**Background**

People who feed garden birds through the winter want one article that serves both seed eaters and birds that cling to fat cakes. We want to sell a hanging wooden hopper feeder with a roof and two wire cages for suet. It hangs from an ordinary garden hook all year and is refilled where it hangs, about once a week.

**Goals**

- Hold at least 1.8 litres of mixed seed (0.65 kg per litre, grains up to 10 mm long), show the level, and feed it without spilling over the edge.
- Take two common suet cakes, whole: 115 x 115 x 30 mm, 320 g each.
- Open for filling by at least 90 degrees, with no more than 5 N from one hand.
- Let the owner clean out the hopper without tools.
- Hang level when evenly filled.

**Constraints**

- 20,000 a year.
- Factory cost at most 9 euros, for a shop price near 30.
- Packed body within 380 x 240 x 250 mm, for the parcel carton.
- Empty mass at most 1.7 kg.
- The suspension must hold 150 N, for gusts and for people who pull on it.
- A 600 g squirrel (6 N) hanging on any outer part must not bend it or tear it off.
- Three winters outdoors in rain and frost. Water must not stand in the seed.

We have a joinery shop with saws, planers, lathes, CNC routers and drilling jigs, and a metal shop for sheet and wire with welding and powder coating. Plastics are cut and thermoformed here. Outside suppliers do injection moulding, die casting, plating and turned parts, and ordinary hardware comes from catalogues.

---

## What the feeder has to carry

Seed weighs about 2.1 l x 0.65 = 1.4 kg and two cakes 0.64 kg. With a body near 1.65 kg, the full feeder weighs 3.7 kg, or 36 N. The 150 N pull is four times that, so it sizes the suspension. The squirrel's 6 N sizes the rails and cages. Rain and swelling wood decide the gaps.

## Where the cakes go

| Choice | Taken | Alternative | Why it loses |
|---|---|---|---|
| Suet | Upright, one at each end | Flat under the floor | Just fits, at 213 + 30 + 4 mm of wire = 247 mm high, but the tray drips on the suet and the cage needs a latch |
| Clear sides | Leaning out 11° | Upright | 1.8 litres needs 55 mm between the sides, and each trough shrinks from 45 to about 38 mm |
| Opening | Half the roof, hinged at the ridge | Whole roof lifted up the cable | Two halves weigh 0.65 kg: 6.4 N, over the 5 N limit |
| Suspension | Cable anchored in the end walls | Anchored in the roof | All 150 N would pull on the joint between roof and walls |
| Body | Bare pine | Cedar | Lasts longer, but the price aim rules it out |

Cakes at both ends also keep the load symmetrical, so the feeder hangs level.

The cake sets the width. The cage is 126 mm wide inside, which leaves 11 mm for getting the cake in. With its wires it measures 133.4 mm, so the floor is 135 mm wide. Lengthwise, the hopper takes 198 mm, two walls 36 mm and two cages 42 mm each. That gives a 325 mm floor under a 335 mm roof.

## Seed that stops by itself

The hopper is a funnel, 40 mm wide at the floor and 100 mm at the top of the panes. Its volume is 2 x 35 mm mean half-width x 152 x 198 = 2.1 litres.

Each pane stands on two feet. Between them a 166 mm long cut leaves an outlet 14.7 mm high, so a 10 mm grain can pass in any position. At a repose angle of about 30° the heap runs out 14.7 / tan 30° = 25 mm and blocks the outlet, 17 mm short of the rail. The rail stands 17 mm above the floor and keeps back what birds scatter.

A 6 mm drain lies under each foot. The foot parts it into slits of about 2 mm, one for the hopper and one for the trough, which hold back most seed. The 7.5 mm gaps between wall feet and rails drain the troughs too.

The panes are 2 mm sheet in 2.5 mm grooves, with 2 mm of play in length, so damp wood doesn't grip them. With the lid open the front pane lifts out.

## A lid that meets the cable

Both roof halves are the same piece: 18 mm pine with five bands that overlap like clapboards, each stepping down 2.5 mm. The drip edge lies 22 mm outside the rails.

The lid half weighs about 0.33 kg, so lifting it at the eave takes 0.33 x 9.81 / 2 = 1.6 N. Its top band lies at 27 - 6 = 21° to the horizontal. The cable rises in the plane of the ridge, so the band lies against it after 90 + 21 = 111°.

The hinges would hold the whole ridge open by 3.6 mm. Each lies in a housing 1.5 mm deep, and between the hinges the bevels close to 0.6 mm. Over the seed that leaves 133 x 0.6 = 80 mm² open to rain, since the hinge knuckles cover the rest. Outboard of the hinges, over walls and cages, the gap stays 3.6 mm wide for the cable.

## The path of the 150 N

The load goes from the floor through four screws into the feet of the walls, then through an eyelet on each wall into the cable.

- Floor, loaded at mid-span: 150 x 216 / 4 = 8,100 N·mm on a section modulus of 3,240 mm³, or 2.5 N/mm², against 24 for common graded pine.
- Wall screws: 37.5 N each, 28 mm deep in end grain. Over the thread's surface that is 0.12 N/mm², where dry end grain holds about 5.
- Cable: each leg stands 38.6° from upright, so it pulls 75 / cos 38.6° = 96 N. The rope breaks at 1,500 N and the eyelet holds 900 N.
- Eyelet screw: 96 / (3.5 x 15) = 1.8 N/mm² on the wood on average, and about four times that at the wall's face, where it peaks. Along the grain, dry pine bears about 30.

The cable turns inward over the wall's rounded peak and then over the head of the hinge pin. There it pushes the hinge inward with about 36 N and down with 18 N, which presses the roof onto the walls. The pin is therefore fixed and headed at both ends.

## Getting a 115 mm cake under a roof

Only about 76 mm lie between the cage rim and the roof at the cage's side, so the cake can't drop in. With the lid up it slides in from the front along the fixed half, and rolls upright. This sets the rim at 71 mm and the inside at 126 x 35 mm. I estimate that the cake clears the roof and the cage's rim by less than 1 mm all round on the way, so this needs a trial with real cakes.

Each cage has four hoops and eleven bars of 2 mm wire, with openings of about 20 mm at the front. The bars stand on the floor and carry downward loads.

## Pieces and how they are made

| Piece | Material | Process | What it asks of the shape |
|---|---|---|---|
| Floor | Pine, 12 mm | Planed, crosscut, drilled in a jig | Plain rectangle, few drill sizes |
| Rail, 2 | Pine, 29 x 11 mm | Planed, crosscut, routed | Holes symmetrical about the middle, so one piece serves both sides |
| End wall, 2 | Pine, 18 mm, grain upright | Routed, pilots drilled in a jig | Grooves open at both ends and wider than the cutter |
| Roof half, 2 | Pine, 18 mm | Ripped with both bevels, bands routed on a wedge | One section, but for housings that run out at the gables |
| Pane, 2 | UV-stabilised PET, 2 mm | Steel-rule die, one stroke | Flat outline, rounded corners |
| Cage hoop, 8 | Mild steel wire, 2 mm | Wire former | One bend radius, all in one plane |
| Cage bar, 22 | The same wire | Straightened and cut | One length |

At 20,000 a year a steel-rule die pays easily. PET takes the stroke without the cracking that acrylic risks, and costs less than polycarbonate. The cages are resistance welded, then powder coated, so that the coat covers the welds.

**Bought:** butt hinges, coated cable, swage eyelets, ring-shank nails, staples in two lengths and screws, all plated or coated. One 3.5 x 40 mm screw serves rails and walls.

## Order of assembly

1. Screw the floor to the walls from below.
2. Staple each cage to wall and floor, then screw on the rails.
3. Slide in both panes. The rear one must go in now, because the fixed roof half shuts it in.
4. Join the roof halves with the hinges opened flat, where the driver has room.
5. Lay the roof over the walls like a saddle; glue and nail the rear half.
6. Pass the cable down through the ridge, swage on the eyelets and screw them to the walls.

## Check against the brief

| Target | Verdict |
|---|---|
| 1.8 litres, level visible | Met: 2.1 litres, two clear sides |
| Feeds 10 mm grains without spilling | Open: the heap should end 17 mm short of the rail, but seed can creep out over the floor's ends; to be tested once sills are added there |
| Two whole cakes | To be tested; they fit the cages, but the way in is tight |
| Opens 90°, 5 N | Met: 111°, 1.6 N |
| Cleaning without tools | Met: the front pane lifts out, and the rear one is washed in place |
| Hangs level | Met by symmetry when evenly filled |
| 380 x 240 x 250 mm | Met: 335 x 212 x 213 mm with the cable laid down |
| 1.7 kg empty | Not shown: 1.65 kg rests on pine at 0.5 kg per litre and leaves out the ridge cover and sills still to be added; to be weighed, since pine varies |
| 150 N | Met by calculation; the end-grain screws to be tested in damp wood |
| Squirrel, 6 N | Open: a cage hoop may yield; to be worked out, then tested on the cages and rails |
| Three winters, no standing water | Open: rain can enter at the ridge; to be tested once that is covered |
| 9 euros | Not shown: parts and labour have to be priced before release, the cages first; served by bare pine, die-cut PET, shared pieces and catalogue hardware |

Of the 1.65 kg, 1.33 kg is wood: 2.66 litres of pine at about 0.5 kg per litre. With a 19 mm floor and rails of 36 x 16 mm the feeder would weigh 1.89 kg, 0.19 kg too much. Boards of 15 mm for roof and walls would save only about 0.17 kg, and the hinge leaf would then overhang the bevel and the eyelet screw would reach the wall's inner face. I keep the thicker boards there and make the floor 12 mm thick and the rails 29 x 11 mm, which saves 0.24 kg. The floor's staples are 13 mm long, since the points of the walls' 19 mm ones would come out below. The hold of the staples and rail screws in this thin floor has to be tested with the squirrel's 6 N, and the feeder weighed: with pine above 0.52 kg per litre it passes 1.7 kg, so heavier boards must be sorted out.

Other weak spots:

- The lid has no stay. While the feeder hangs, one hand holds it and the other pours.
- The ridge isn't sealed, so rain can reach the seed. It needs a flexible cover strip over the bevels, since a stiff one would block the lid; the model lacks it. Bare pine will grey and move.
- Some seed can creep out through the gaps beside the wall feet and over the floor's open ends. A low sill that still lets water by has yet to be drawn there.
- A 6 N pull at the middle of one hoop gives 122 N/mm² if its corners hold firm and 244 if they turn freely, against a yield of 235. The bars share the load with the other hoops, so the welded cage has to be worked out as a whole before the test. If it reaches yield, the hoops need thicker wire.
- Hoops bent singly and welded in a jig cost more than folded mesh, for which we have no line.

design.py (build123d, millimetres) builds the pieces and their assembly, and ends with product, the parts list, where each made piece names the folder of its shop programs. Its other words: bodies: what moves as one, the first standing still; joins: how the copies of a body hold; joints: a tree, each at 0 in the pose drawn; after: joints that move first; holds_by: the pair that keeps a setting, or hand, or load; stops: copies that meet at the end of a range; order: each copy with the way it comes from, and how far; show: about six seconds of the product at work; stands: false if it is held, hung or bolted down; mounted: what a wall, door or bench holds; comes_out: pulls right out; carries: the load of its use; yearly: how many are made in a year; spec: the ratings, loads, sizes and flows of such a product.

FILE: design.py
"""Hanging wooden hopper feeder with a hinged roof and two suet cages."""
from math import cos, radians, sin, tan

from build123d import *


# Tray
LENGTH = 335  # rails and roof
FLOOR_L, FLOOR_W, FLOOR_T = 325, 135, 12
RAIL_H, RAIL_T = 29, 11
EDGE_R = 4  # outer edges of the rails, and the eaves
RAIL_SCREW_X = 71
RECESS_D, RECESS_DEPTH = 8, 1.5  # the rail screws lie below the face
DRAIN_D, DRAIN_X = 6, 91  # a drain under each pane foot, which parts it into slits of 2 for hopper and trough

# End walls
WALL_SPAN, WALL_T = 198, 18  # between the inner faces; thickness
WALL_W, WAIST_W = 120, 95
WALL_H = 180  # to where the slopes meet, under the roof
PEAK_R = 30  # the rounded peak keeps clear of the lid's heel
WAIST_FROM, WAIST_TO = 27, 133  # above the floor
WALL_SCREW_Y = 42
GROOVE_Y, GROOVE_W = 21, 2.5  # from the middle, at the floor; width
GROOVE_DEPTH = 6.5
LEAN = 11  # grooves and panes, from upright

# Panes
PANE_T = 2
PANE_H, PANE_PLAY = 155, 2  # height; end play in the grooves
PANE_R = 1  # corners
OUTLET_L, OUTLET_H, OUTLET_R = 166, 15, 10

# Roof
SLOPE = 27
ROOF_T = 18  # over the crests of the bands
BANDS, BAND_PITCH, BAND_ANGLE = 5, 24, 6
EAVE_CREST = 111  # down the slope from the ridge's lower edge
RIDGE_GAP = 0.6  # over the hopper the bevels close against the rain
NAIL_BANDS = (2, 3)  # counted from 0 at the eave: a nail into each wall

# Fixed-pin butt hinges. Each lies, with one leg of the cable, in a housing that runs out at the gable.
HINGE_X, HINGE_L, KNUCKLES, KNUCKLE_D = 89, 44, 4, 3.6
PIN_HEAD_D, PIN_HEAD_T = 3.2, 1  # at both ends; the cable bears on the outer one
PIN_RISE = 1.5  # above the ridge
LEAF_W, LEAF_T, KNUCKLE_PLAY = 16, 0.8, 0.2
PIN_D, KNUCKLE_BORE = 2, 2.1
LEAF_HOLE_X, LEAF_HOLE_DROP = 14, 11  # from the hinge's middle; below the pin
LEAF_HOLE_D = 2.4
LID_OPEN = 111  # the front roof half is the lid, and opens until its top band lies against the taut cable

# Suet cages, on the wires' centre lines. They take the common suet cake, 115 x 115 x 30, whole:
# with the lid raised it goes in from the front along the fixed roof half, and rolls upright.
WIRE_D, BEND_R = 2, 3
SET_DOWN = 0.3  # crossing wires sink into each other as they are welded; they are drawn round and overlapping
CAGE_W, CAGE_DEPTH, RETURN_L = 128, 37, 28
HOOPS, HOOP_PITCH = 4, 23
FRONT_BARS, BAR_PITCH = 5, 22
SIDE_BAR, BACK_BAR = 11, 4  # behind the front; in from the sides
STAPLE_WIRE, STAPLE_CROWN = 1, 4.4  # the legs clear the coat
STAPLE_SLANT = 25  # the stapler's nose passes the other hoops
FLOOR_STAPLE_LEG, WALL_STAPLE_LEG = 11, 17  # the floor's points end 2 above its underside; the wall's go in about 14 diameters

# Hanging cable
CABLE_D, CABLE_R = 2.5, 5
STRAND_D, STRIP_L = 1.5, 12  # the steel rope in the coat, bared at each end
CABLE_PEAK = 353  # where the lines of its legs meet; a plain bight for the hook
EYE_DROP = 32  # eyelet screws below the wall's peak
EYE_D, EYE_HOLE_D, EYE_NECK, EYE_T = 9, 3.8, 3, 1
BARREL_D, BARREL_FROM, BARREL_L = 4, 6, 10  # open at both ends, so that it drains

# Fasteners (diameter, length) and their holes (diameter, depth)
BODY_SCREW, BODY_PILOT, CLEARANCE_D = (3.5, 40), (2.5, 25), 3.8
HINGE_SCREW, HINGE_PILOT = (2, 16), (1.4, 11)
EYE_SCREW, EYE_PILOT = (3.5, 16), (2.5, 14)
NAIL, NAIL_HEAD = (1.8, 50), (4.2, 0.5)  # two thirds in the wall, five diameters from its faces

# Places that follow from the sizes
WALL_X = (WALL_SPAN + WALL_T) / 2
WALL_OUT = WALL_SPAN / 2 + WALL_T
PANE_L = WALL_SPAN + 2 * GROOVE_DEPTH - PANE_PLAY
HOUSING_FROM = HINGE_X - HINGE_L / 2 - 0.5  # the hinge has play to the shoulder
HOUSING_DEPTH = (KNUCKLE_D - RIDGE_GAP) / 2  # in each bevel, for the folded hinge
RIDGE_Z = FLOOR_T + WALL_H - RIDGE_GAP / 2 * tan(radians(SLOPE))  # lower edge of the bevels
CRESTS = [EAVE_CREST - k * BAND_PITCH for k in range(BANDS)]  # from the eave up
STEP = BAND_PITCH * sin(radians(BAND_ANGLE))
BEVEL_H = (ROOF_T - CRESTS[-1] * tan(radians(BAND_ANGLE))) * cos(radians(BAND_ANGLE)) / cos(radians(SLOPE - BAND_ANGLE))
PIN_Z = RIDGE_Z + BEVEL_H + PIN_RISE
BAR_L = (HOOPS - 1) * HOOP_PITCH + WIRE_D
BAR_OUT = WIRE_D - SET_DOWN  # from a hoop's centre line to a bar's
FRONT_HALF = (FRONT_BARS - 1) / 2 * BAR_PITCH
STAPLE_Y = CAGE_W / 2 - RETURN_L + WIRE_D + STAPLE_WIRE / 2  # the upper ones lie against the end bars, so that the cage can't slide
STAPLE_R = (STAPLE_CROWN - STAPLE_WIRE) / 2
PEAK_H = WALL_H - PEAK_R * (1 / cos(radians(SLOPE)) - 1)
EYE_Z = FLOOR_T + WALL_H - EYE_DROP
SIDES = (-1, 1)
BASE = (Align.CENTER, Align.CENTER, Align.MIN)
TOP = (Align.CENTER, Align.CENTER, Align.MAX)

# The faces that are drilled, each in its own piece, with z out of the wood
FLOOR_SCREW_SEATS = [Plane((x * WALL_X, y * WALL_SCREW_Y, 0), z_dir=(0, 0, -1)) for x in SIDES for y in SIDES]
DRAINS = [Plane((x * DRAIN_X, y * GROOVE_Y, 0), z_dir=(0, 0, -1)) for x in SIDES for y in SIDES]
FLOOR_PILOTS = [Plane((x * RAIL_SCREW_X, y * FLOOR_W / 2, FLOOR_T / 2), z_dir=(0, y, 0)) for x in SIDES for y in SIDES]
RAIL_HOLES = [(x * RAIL_SCREW_X, FLOOR_T / 2) for x in SIDES]
WALL_PILOTS = [Plane((x * WALL_SCREW_Y, 0, WALL_T / 2), z_dir=(0, -1, 0)) for x in SIDES]
EYE_SEAT = Plane((0, WALL_H - EYE_DROP, 0), z_dir=(0, 0, -1))
BEVEL = Rot(X=90 + SLOPE)  # the ridge face of a roof half, with y up from its lower edge
HINGE_HOLES = [(h * HINGE_X + s * LEAF_HOLE_X, PIN_Z - LEAF_HOLE_DROP - RIDGE_Z) for h in SIDES for s in SIDES]
ROOF_PILOTS = [BEVEL * Pos(x, y, -HOUSING_DEPTH) for x, y in HINGE_HOLES]


def make_floor():
    with BuildPart() as floor:
        Box(FLOOR_L, FLOOR_W, FLOOR_T, align=BASE)
        with Locations(*FLOOR_SCREW_SEATS):
            CounterSinkHole(CLEARANCE_D / 2, BODY_SCREW[0], counter_sink_angle=90)
        with Locations(*FLOOR_PILOTS):
            Hole(BODY_PILOT[0] / 2, BODY_PILOT[1])
        with Locations(*DRAINS):
            Hole(DRAIN_D / 2)
    return floor.part


def make_rail():
    """Lies on its inner face, with its lower edge on y = 0."""
    with BuildPart() as rail:
        Box(LENGTH, RAIL_H, RAIL_T, align=(Align.CENTER, Align.MIN, Align.MIN))
        fillet(rail.edges().filter_by(Axis.X).group_by(Axis.Z)[-1], EDGE_R)
        cone_top = RAIL_T - RECESS_DEPTH + RECESS_D / 2 - BODY_SCREW[0]
        with Locations(*[(x, y, cone_top) for x, y in RAIL_HOLES]):
            Cylinder(RECESS_D / 2, RECESS_DEPTH, align=BASE, mode=Mode.SUBTRACT)
            CounterSinkHole(CLEARANCE_D / 2, RECESS_D / 2, counter_sink_angle=90)
    return rail.part


def make_end_wall():
    """Lies on its outer face, with its foot on y = 0."""
    half = WALL_W / 2
    with BuildPart() as wall:
        with BuildSketch() as outline:
            with BuildLine():
                Polyline((0, 0), (half, 0), (half, WAIST_FROM))
                ThreePointArc((half, WAIST_FROM), (WAIST_W / 2, (WAIST_FROM + WAIST_TO) / 2), (half, WAIST_TO))
                Polyline((half, WAIST_TO), (half, WALL_H - half * tan(radians(SLOPE))), (0, WALL_H))
                mirror(about=Plane.YZ)
            make_face()
            fillet(outline.vertices().sort_by(Axis.Y)[-1], PEAK_R)
        extrude(amount=WALL_T)
        with BuildSketch(Plane.XY.offset(WALL_T)):
            with Locations(*[Location((s * GROOVE_Y, 0), -s * LEAN) for s in SIDES]):
                Rectangle(GROOVE_W, 2 * WALL_H)
        extrude(amount=-GROOVE_DEPTH, mode=Mode.SUBTRACT)
        with Locations(*WALL_PILOTS):
            Hole(BODY_PILOT[0] / 2, BODY_PILOT[1])
        with Locations(EYE_SEAT):
            Hole(EYE_PILOT[0] / 2, EYE_PILOT[1])
    return wall.part


def make_roof_half():
    """Lies on its underside; y runs down the slope from the ridge's lower edge."""
    band = radians(BAND_ANGLE)
    outline = [(0, 0), (EAVE_CREST + ROOF_T * tan(band), 0), (EAVE_CREST, ROOF_T)]
    for crest in CRESTS[1:]:
        outline += [(crest + STEP * sin(band), ROOF_T - STEP * cos(band)), (crest, ROOF_T)]
    outline.append((-BEVEL_H * sin(radians(SLOPE)), BEVEL_H * cos(radians(SLOPE))))
    with BuildPart() as roof:
        with BuildSketch(Plane.YZ) as section:
            Polygon(*outline, align=None)
            fillet(section.vertices().sort_by_distance((EAVE_CREST, ROOF_T, 0))[0], EDGE_R)
        extrude(amount=LENGTH / 2, both=True)
        with BuildSketch(Plane(BEVEL)):
            Rectangle(LENGTH, 3 * BEVEL_H)
            Rectangle(2 * HOUSING_FROM, 3 * BEVEL_H, mode=Mode.SUBTRACT)
        extrude(amount=-HOUSING_DEPTH, mode=Mode.SUBTRACT)
        with Locations(*ROOF_PILOTS):
            Hole(HINGE_PILOT[0] / 2, HINGE_PILOT[1])
    return roof.part


def make_pane():
    """Flat, with its two feet on y = 0 and the seed outlet between them."""
    with BuildPart() as pane:
        with BuildSketch():
            RectangleRounded(PANE_L, PANE_H, PANE_R, align=(Align.CENTER, Align.MIN))
            RectangleRounded(OUTLET_L, 2 * OUTLET_H, OUTLET_R, mode=Mode.SUBTRACT)
        extrude(amount=PANE_T)
    return pane.part


def bent_wire(corners, radius, diameter):
    with BuildPart() as wire:
        with BuildLine() as path:
            FilletPolyline(*corners, radius=radius)
        with BuildSketch(Plane(corners[0], z_dir=Vector(corners[1]) - Vector(corners[0]))):
            Circle(diameter / 2)
        sweep(path=path.line)
    return wire.part


def make_cage_hoop():
    """A C of wire: the two returns lie on x = 0, the front at +x."""
    side = [(0, CAGE_W / 2 - RETURN_L, 0), (0, CAGE_W / 2, 0), (CAGE_DEPTH, CAGE_W / 2, 0)]
    return bent_wire(side + [(x, -y, z) for x, y, z in reversed(side)], BEND_R, WIRE_D)


def make_cage_bar():
    with BuildPart() as bar:
        Cylinder(WIRE_D / 2, BAR_L, align=BASE)
    return bar.part


def make_hanging_cable():
    """Taut: each leg rises from its eyelet and bears on the wall's peak, then on the hinge pin's head."""
    x, bare_to = WALL_OUT + BARREL_D / 2, EYE_Z + BARREL_FROM + STRIP_L
    leg = [
        (x, 0, bare_to),
        (x, 0, FLOOR_T + PEAK_H - CABLE_D),
        (HINGE_X + (HINGE_L + CABLE_D) / 2, 0, PIN_Z + PIN_HEAD_D / 2),
    ]
    with BuildPart() as cable:
        add(bent_wire([*leg, (0, 0, CABLE_PEAK), *[(-x, y, z) for x, y, z in reversed(leg)]], CABLE_R, CABLE_D))
        with Locations(*[(s * x, 0, bare_to) for s in SIDES]):
            Cylinder(STRAND_D / 2, STRIP_L, align=TOP)
    return cable.part


def make_cable_eyelet():
    """The ring lies on z = 0; the barrel, swaged on the bare strand, points along y."""
    with BuildPart() as eyelet:
        with BuildSketch():
            Circle(EYE_D / 2)
            Rectangle(EYE_NECK, BARREL_FROM + EYE_T, align=(Align.CENTER, Align.MIN))
            Circle(EYE_HOLE_D / 2, mode=Mode.SUBTRACT)
        extrude(amount=EYE_T)
        with Locations(Location((0, BARREL_FROM + BARREL_L, BARREL_D / 2), (-90, 0, 0))):
            Cylinder(BARREL_D / 2, BARREL_L, align=TOP)
            Hole(STRAND_D / 2)
    return eyelet.part


def make_hinge_leaf(bore):
    """The pin's axis is x; the leaf hangs below it with its back toward -y."""
    pitch = (HINGE_L - 2 * PIN_HEAD_T) / KNUCKLES
    with BuildPart() as leaf:
        with Locations((0, -KNUCKLE_D / 2, -LEAF_W)):
            Box(HINGE_L, LEAF_T, LEAF_W - KNUCKLE_D / 2 - KNUCKLE_PLAY, align=(Align.CENTER, Align.MIN, Align.MIN))
        for k in range(1, KNUCKLES, 2):
            with BuildSketch(Plane.YZ.offset((k - KNUCKLES / 2) * pitch + KNUCKLE_PLAY / 2)):
                Circle(KNUCKLE_D / 2)
                with Locations((-KNUCKLE_D / 2, 0)):
                    Rectangle(LEAF_T, KNUCKLE_D, align=(Align.MIN, Align.MAX))
                Circle(bore / 2, mode=Mode.SUBTRACT)
            extrude(amount=pitch - KNUCKLE_PLAY)
        with Locations(*[Location((s * LEAF_HOLE_X, LEAF_T - KNUCKLE_D / 2, -LEAF_HOLE_DROP), (-90, 0, 0)) for s in SIDES]):
            CounterSinkHole(LEAF_HOLE_D / 2, HINGE_SCREW[0], counter_sink_angle=90)
    return leaf.part


def make_hinge_fixed_leaf():
    """The same leaf turned half round, with the pin fast in it."""
    with BuildPart() as leaf:
        with BuildSketch():
            Rectangle(HINGE_L, PIN_HEAD_D / 2, align=(Align.CENTER, Align.MIN))
            with Locations((0, PIN_D / 2)):
                Rectangle(HINGE_L - 2 * PIN_HEAD_T, PIN_HEAD_D, align=(Align.CENTER, Align.MIN), mode=Mode.SUBTRACT)
        revolve(axis=Axis.X)
        rims = leaf.edges().filter_by(GeomType.CIRCLE).sort_by(Axis.X)
        fillet([rims[0], rims[-1]], 0.8 * PIN_HEAD_T)
        add(make_hinge_leaf(PIN_D), rotation=(0, 0, 180))
    return leaf.part


def cross_recess(top, d):
    """The room for the driver's cross in a screw head."""
    with BuildPart() as cross:
        with BuildSketch(Plane.XZ, Plane.YZ):
            Polygon((-0.55 * d, top), (0, top - 0.6 * d), (0.55 * d, top), align=None)
        extrude(amount=d / 9, both=True)
    return cross.part


def make_wood_screw(d, length):
    with BuildPart() as screw:
        with BuildSketch(Plane.XZ):
            Polygon((0, 0), (0, -length), (d / 25, -length), (d / 2, 1.2 * d - length), (d / 2, -d / 2), (d, 0), align=None)
        revolve(axis=Axis.Z)
        add(cross_recess(0, d), mode=Mode.SUBTRACT)
    return screw.part


def make_pan_screw(d, length):
    with BuildPart() as screw:
        Cylinder(0.95 * d, 0.8 * d, align=BASE)
        fillet(screw.edges().sort_by(Axis.Z)[-1], d / 3)
        Cylinder(d / 2, length - d, align=TOP)
        with Locations((0, 0, d - length)):
            Cone(d / 25, d / 2, d, align=TOP)
        add(cross_recess(0.8 * d, d), mode=Mode.SUBTRACT)
    return screw.part


def make_nail(d, length):
    with BuildPart() as nail:
        with BuildSketch(Plane.XZ):
            Polygon((0, 0), (0, -length), (d / 2, 1.6 * d - length), (d / 2, 0), align=None)  # the shank's rings are left plain
        revolve(axis=Axis.Z)
        Cylinder(NAIL_HEAD[0] / 2, NAIL_HEAD[1], align=BASE)
    return nail.part


def make_staple(leg):
    """A round crown that bears on a cage wire along y; the legs point down."""
    centre = (WIRE_D + STAPLE_WIRE) / 2 - STAPLE_R
    with BuildPart() as staple:
        with BuildLine(Plane.XZ):
            Line((-STAPLE_R, -leg), (-STAPLE_R, centre))
            ThreePointArc((-STAPLE_R, centre), (0, centre + STAPLE_R), (STAPLE_R, centre))
            Line((STAPLE_R, centre), (STAPLE_R, -leg))
        with BuildSketch(Plane((-STAPLE_R, 0, -leg))):
            Circle(STAPLE_WIRE / 2)
        sweep()
    return staple.part


# Each of a pair is the other turned half round: first the left or front one, then the right or rear
ENDS = [Rot(Z=180), Rot(Z=0)]
RAILS = [turn * Location((0, FLOOR_W / 2, 0), (90, 180, 0)) for turn in ENDS]
WALLS = [turn * Location((WALL_OUT, 0, FLOOR_T), (90, -90, 0)) for turn in ENDS]
PANES = [turn * Location((0, GROOVE_Y + GROOVE_W / 2 / cos(radians(LEAN)), FLOOR_T), (90 - LEAN, 0, 0)) for turn in ENDS]  # on the grooves' outer flanks
ROOFS = [turn * Location((0, RIDGE_GAP / 2, RIDGE_Z), (-SLOPE, 0, 0)) for turn in ENDS]
HINGES = [Pos(s * HINGE_X, 0, PIN_Z) for s in SIDES]
EYELETS = [turn * Location((WALL_OUT, 0, EYE_Z), (90, 90, 0)) for turn in ENDS]
CAGES = [turn * Pos(WALL_OUT + WIRE_D / 2 + BAR_OUT, 0, FLOOR_T) for turn in ENDS]

# In a cage: the bars cross the outside of the hoops
HOOP_PLACES = [Pos(Z=WIRE_D / 2 + k * HOOP_PITCH) for k in range(HOOPS)]
BAR_PLACES = [
    *[Pos(CAGE_DEPTH + BAR_OUT, k * BAR_PITCH - FRONT_HALF) for k in range(FRONT_BARS)],
    *[Pos(CAGE_DEPTH - SIDE_BAR, s * (CAGE_W / 2 + BAR_OUT)) for s in SIDES],
    *[Pos(-BAR_OUT, s * (CAGE_W / 2 - y)) for s in SIDES for y in (BACK_BAR, RETURN_L - WIRE_D / 2)],
]
FLOOR_STAPLE_PLACES = [HOOP_PLACES[0] * Location((CAGE_DEPTH, s * STAPLE_Y, 0), (0, STAPLE_SLANT, 0)) for s in SIDES]
WALL_STAPLE_PLACES = [HOOP_PLACES[-1] * Location((0, s * STAPLE_Y, 0), (0, 90 - STAPLE_SLANT, 0)) for s in SIDES]
NAIL_PLACES = [Pos(s * WALL_X, CRESTS[k] - BAND_PITCH / 2, ROOF_T - STEP / 2) for s in SIDES for k in NAIL_BANDS]

if __name__ == "__main__":
    rail, wall, roof, pane = make_rail(), make_end_wall(), make_roof_half(), make_pane()
    hoop, bar, eyelet = make_cage_hoop(), make_cage_bar(), make_cable_eyelet()
    floor_staple, wall_staple = make_staple(FLOOR_STAPLE_LEG), make_staple(WALL_STAPLE_LEG)
    fixed_leaf, moving_leaf, nail = make_hinge_fixed_leaf(), make_hinge_leaf(KNUCKLE_BORE), make_nail(*NAIL)
    body_screw, hinge_screw, eye_screw = make_wood_screw(*BODY_SCREW), make_wood_screw(*HINGE_SCREW), make_pan_screw(*EYE_SCREW)
    assembly = Compound(children=[
        Location() * make_floor(),  # Floor-1
        *[at * rail for at in RAILS],  # Rail
        *[at * wall for at in WALLS],  # End wall
        *[at * pane for at in PANES],  # Pane
        *[at * roof for at in ROOFS],  # Roof half
        *[at * fixed_leaf for at in HINGES],  # Hinge fixed leaf
        *[at * moving_leaf for at in HINGES],  # Hinge moving leaf
        *[cage * at * hoop for cage in CAGES for at in HOOP_PLACES],  # Cage hoop
        *[cage * at * bar for cage in CAGES for at in BAR_PLACES],  # Cage bar
        *[cage * at * floor_staple for cage in CAGES for at in FLOOR_STAPLE_PLACES],  # Floor staple
        *[cage * at * wall_staple for cage in CAGES for at in WALL_STAPLE_PLACES],  # Wall staple
        *[seat.location * body_screw for seat in FLOOR_SCREW_SEATS],  # Body screw
        *[at * Pos(x, y, RAIL_T - RECESS_DEPTH) * body_screw for at in RAILS for x, y in RAIL_HOLES],  # Body screw
        *[at * pilot * Pos(Z=LEAF_T) * hinge_screw for at in ROOFS for pilot in ROOF_PILOTS],  # Hinge screw
        *[ROOFS[1] * at * nail for at in NAIL_PLACES],  # Roof nail
        Location() * make_hanging_cable(),  # Hanging cable-1
        *[at * eyelet for at in EYELETS],  # Cable eyelet
        *[at * Pos(Z=EYE_T) * eye_screw for at in EYELETS],  # Eyelet screw
    ])


def copies(name, first, last):
    return [f"{name}-{n}" for n in range(first, last + 1)]


def cage_wires(cage):
    """The hoops and the bars of cage 0 or 1."""
    bars = len(BAR_PLACES)
    return copies("Cage hoop", cage * HOOPS + 1, (cage + 1) * HOOPS), copies("Cage bar", cage * bars + 1, (cage + 1) * bars)


def cage_steps(cage):
    hoops, bars = cage_wires(cage)
    out = SIDES[cage]
    aslant, square = sin(radians(STAPLE_SLANT)), cos(radians(STAPLE_SLANT))
    return [
        {"group": f"cage {cage + 1}", "steps": [  # in the welding jig, each bar is laid against the hoops from outside
            {"put": hoops},
            {"put": bars[:FRONT_BARS], "from": [out, 0, 0], "travel": 10},
            {"put": [bars[FRONT_BARS]], "from": [0, -out, 0], "travel": 10},
            {"put": [bars[FRONT_BARS + 1]], "from": [0, out, 0], "travel": 10},
            {"put": bars[FRONT_BARS + 2:], "from": [-out, 0, 0], "travel": 10},
        ]},
        {"put": [f"@cage {cage + 1}"], "from": [out, 0, 0], "travel": 60},
        {"put": copies("Floor staple", 2 * cage + 1, 2 * cage + 2), "from": [out * aslant, 0, square], "travel": 25},
        {"put": copies("Wall staple", 2 * cage + 1, 2 * cage + 2), "from": [out * square, 0, aslant], "travel": 25},
    ]

PANE_UP = [[0, s * sin(radians(LEAN)), cos(radians(LEAN))] for s in SIDES]
ROOF_UP = [0, sin(radians(SLOPE)), cos(radians(SLOPE))]
HINGE = {"bought": "butt hinge 44 x 32 x 0.8, four knuckles, fixed pin, for 2 mm screws, coated steel", "material": "zinc steel", "finish": "#3c4a48 paint"}

product = {
    "name": "Hanging wooden hopper bird feeder with two suet cages",
    "yearly": 20000,

    "pieces": {
        "Floor": {"folder": "floor", "material": "pine", "finish": "pine"},
        "Rail": {"folder": "rail", "material": "pine", "finish": "pine"},
        "End wall": {"folder": "end_wall", "material": "pine", "finish": "pine"},
        "Roof half": {"folder": "roof_half", "material": "pine", "finish": "pine"},
        "Pane": {"folder": "pane", "material": "PET", "finish": "clear"},  # a UV-stabilised grade
        "Cage hoop": {"folder": "cage_hoop", "material": "mild steel S235", "finish": "black paint"},
        "Cage bar": {"folder": "cage_bar", "material": "mild steel S235", "finish": "black paint"},
        "Hinge fixed leaf": {**HINGE, "grams": 6},
        "Hinge moving leaf": {**HINGE, "grams": 5},
        "Floor staple": {"bought": "galvanised wire staple 1 x 13, round crown 4.4", "material": "zinc steel", "finish": "zinc steel", "grams": 0.17},
        "Wall staple": {"bought": "galvanised wire staple 1 x 19, round crown 4.4", "material": "zinc steel", "finish": "zinc steel", "grams": 0.2},
        "Body screw": {"bought": "WOOD 3.5x40", "material": "zinc steel", "finish": "#6b6238 paint"},  # a dark brass-coloured outdoor coat
        "Hinge screw": {"bought": "WOOD 2x16"},
        "Eyelet screw": {"bought": "TAPPING 3.5x16"},
        "Roof nail": {"bought": "ring-shank nail 1.8 x 50, flat head 4.2, galvanised steel", "material": "zinc steel", "finish": "zinc steel", "grams": 1},
        "Hanging cable": {"bought": "galvanised wire rope 1.5, 7 x 7, PVC coated to 2.5, 450 long, breaks at 1500 N", "material": "zinc steel", "finish": "#3c4f4a plastic", "grams": 7},
        "Cable eyelet": {"bought": "swage eyelet for bare 1.5 wire rope, hole 3.8, zinc plated steel, holds 900 N", "material": "zinc steel", "finish": "zinc steel", "grams": 1.2},
    },
    "bodies": {
        "feeder": ["Floor-1"],
        "lid": ["Roof half-1", *copies("Hinge moving leaf", 1, 2), *copies("Hinge screw", 1, 4)],
        "front pane": ["Pane-1"],
    },
    "joins": [
        # Resistance welds at every crossing; they leave no bead. Mesh is welded flat and then folded; here the hoops are bent first
        *[[h, b, "weld"] for hoops, bars in map(cage_wires, (0, 1)) for h in hoops for b in bars],
        *[["Roof half-2", w, "glue"] for w in copies("End wall", 1, 2)],  # waterproof glue; the nails carry the load
        *[["Pane-2", under, "rests"] for under in ("Floor-1", "End wall-1", "End wall-2")],  # shut in by the fixed roof half
        *[[e, "Hanging cable-1", "crimp"] for e in copies("Cable eyelet", 1, 2)],  # swaged on the bare strand, over the whole barrel
    ],
    "joints": [
        {"name": "lid", "type": "hinge", "on": "feeder", "moves": "lid", "at": [0, 0, PIN_Z], "axis": [-1, 0, 0], "range": [0, LID_OPEN], "holds_by": "hand"},
        {"name": "pane", "type": "slide", "on": "feeder", "moves": "front pane", "at": [0, -GROOVE_Y, FLOOR_T], "axis": PANE_UP[0],
         "range": [0, PANE_H + 5], "after": {"lid": LID_OPEN}, "comes_out": True, "holds_by": "hand"},
    ],
    "stops": [
        {"joint": "lid", "at": 0, "between": ["Roof half-1", "End wall-1"]},
        # A soft stop: off its hook the cable falls aside, and the lid folds back past centre and stays open
        {"joint": "lid", "at": LID_OPEN, "between": ["Roof half-1", "Hanging cable-1"]},
        {"joint": "pane", "at": 0, "between": ["Pane-1", "Floor-1"]},
    ],
    "order": [
        {"put": ["Floor-1"]},
        {"put": copies("End wall", 1, 2), "from": [0, 0, 1], "travel": 30},
        {"put": copies("Body screw", 1, 4), "from": [0, 0, -1], "travel": 50},
        *cage_steps(0),
        *cage_steps(1),
        {"put": ["Rail-1"], "from": [0, -1, 0], "travel": 30},
        {"put": copies("Body screw", 5, 6), "from": [0, -1, 0], "travel": 50},
        {"put": ["Rail-2"], "from": [0, 1, 0], "travel": 30},
        {"put": copies("Body screw", 7, 8), "from": [0, 1, 0], "travel": 50},
        {"put": ["Pane-1"], "from": PANE_UP[0], "travel": 190},
        {"put": ["Pane-2"], "from": PANE_UP[1], "travel": 190},
        {"group": "roof", "steps": [  # the hinges go on whole, and stand open while their screws are driven
            {"put": ["Roof half-2"]},
            *[{"put": [f"Hinge fixed leaf-{n}", f"Hinge moving leaf-{n}"], "from": [0, -1, 0], "travel": 10} for n in (1, 2)],
            {"put": copies("Hinge screw", 5, 8), "from": [0, -1, 0], "travel": 20},
            {"put": ["Roof half-1"], "from": [0, -1, 0], "travel": 20},
            {"put": copies("Hinge screw", 1, 4), "from": [0, 1, 0], "travel": 20},
        ]},
        {"put": ["@roof"], "from": [0, 0, 1], "travel": 60},  # it seats itself on both slopes like a saddle, and is nailed as it lies
        {"put": copies("Roof nail", 1, 4), "from": ROOF_UP, "travel": 55},
        {"put": ["Hanging cable-1"], "from": [0, 0, 1], "travel": 55},
        *[{"put": [f"Cable eyelet-{n}"], "path": [[0, 0, -15], [60 * out, 0, 0]]} for n, out in enumerate(SIDES, 1)],
        {"put": ["Eyelet screw-1"], "from": [-1, 0, 0], "travel": 25},
        {"put": ["Eyelet screw-2"], "from": [1, 0, 0], "travel": 25},
    ],
    "show": [
        {"move": {"lid": LID_OPEN}, "seconds": 1.5},
        {"move": {"pane": 110}, "seconds": 1.5},
        {"move": {"pane": 0}, "seconds": 1.5},
        {"move": {"lid": 0}, "seconds": 1.5},
    ],
    "stands": False,
    "mounted": ["Hanging cable-1"],  # its bight hangs on a hook, free to swing
    "carries": [{"on": ["Floor-1"], "newtons": 20}, {"on": ["Rail-1"], "newtons": 5}],  # seed and two cakes; a row of birds
    "spec": {
        "use": "outdoor",
        "size": [LENGTH, 212, None],
        "loads": [{"on": "Floor-1", "newtons": 150, "way": [0, 0, -1]}],  # four times the filled weight, on cable and anchors
    },
}
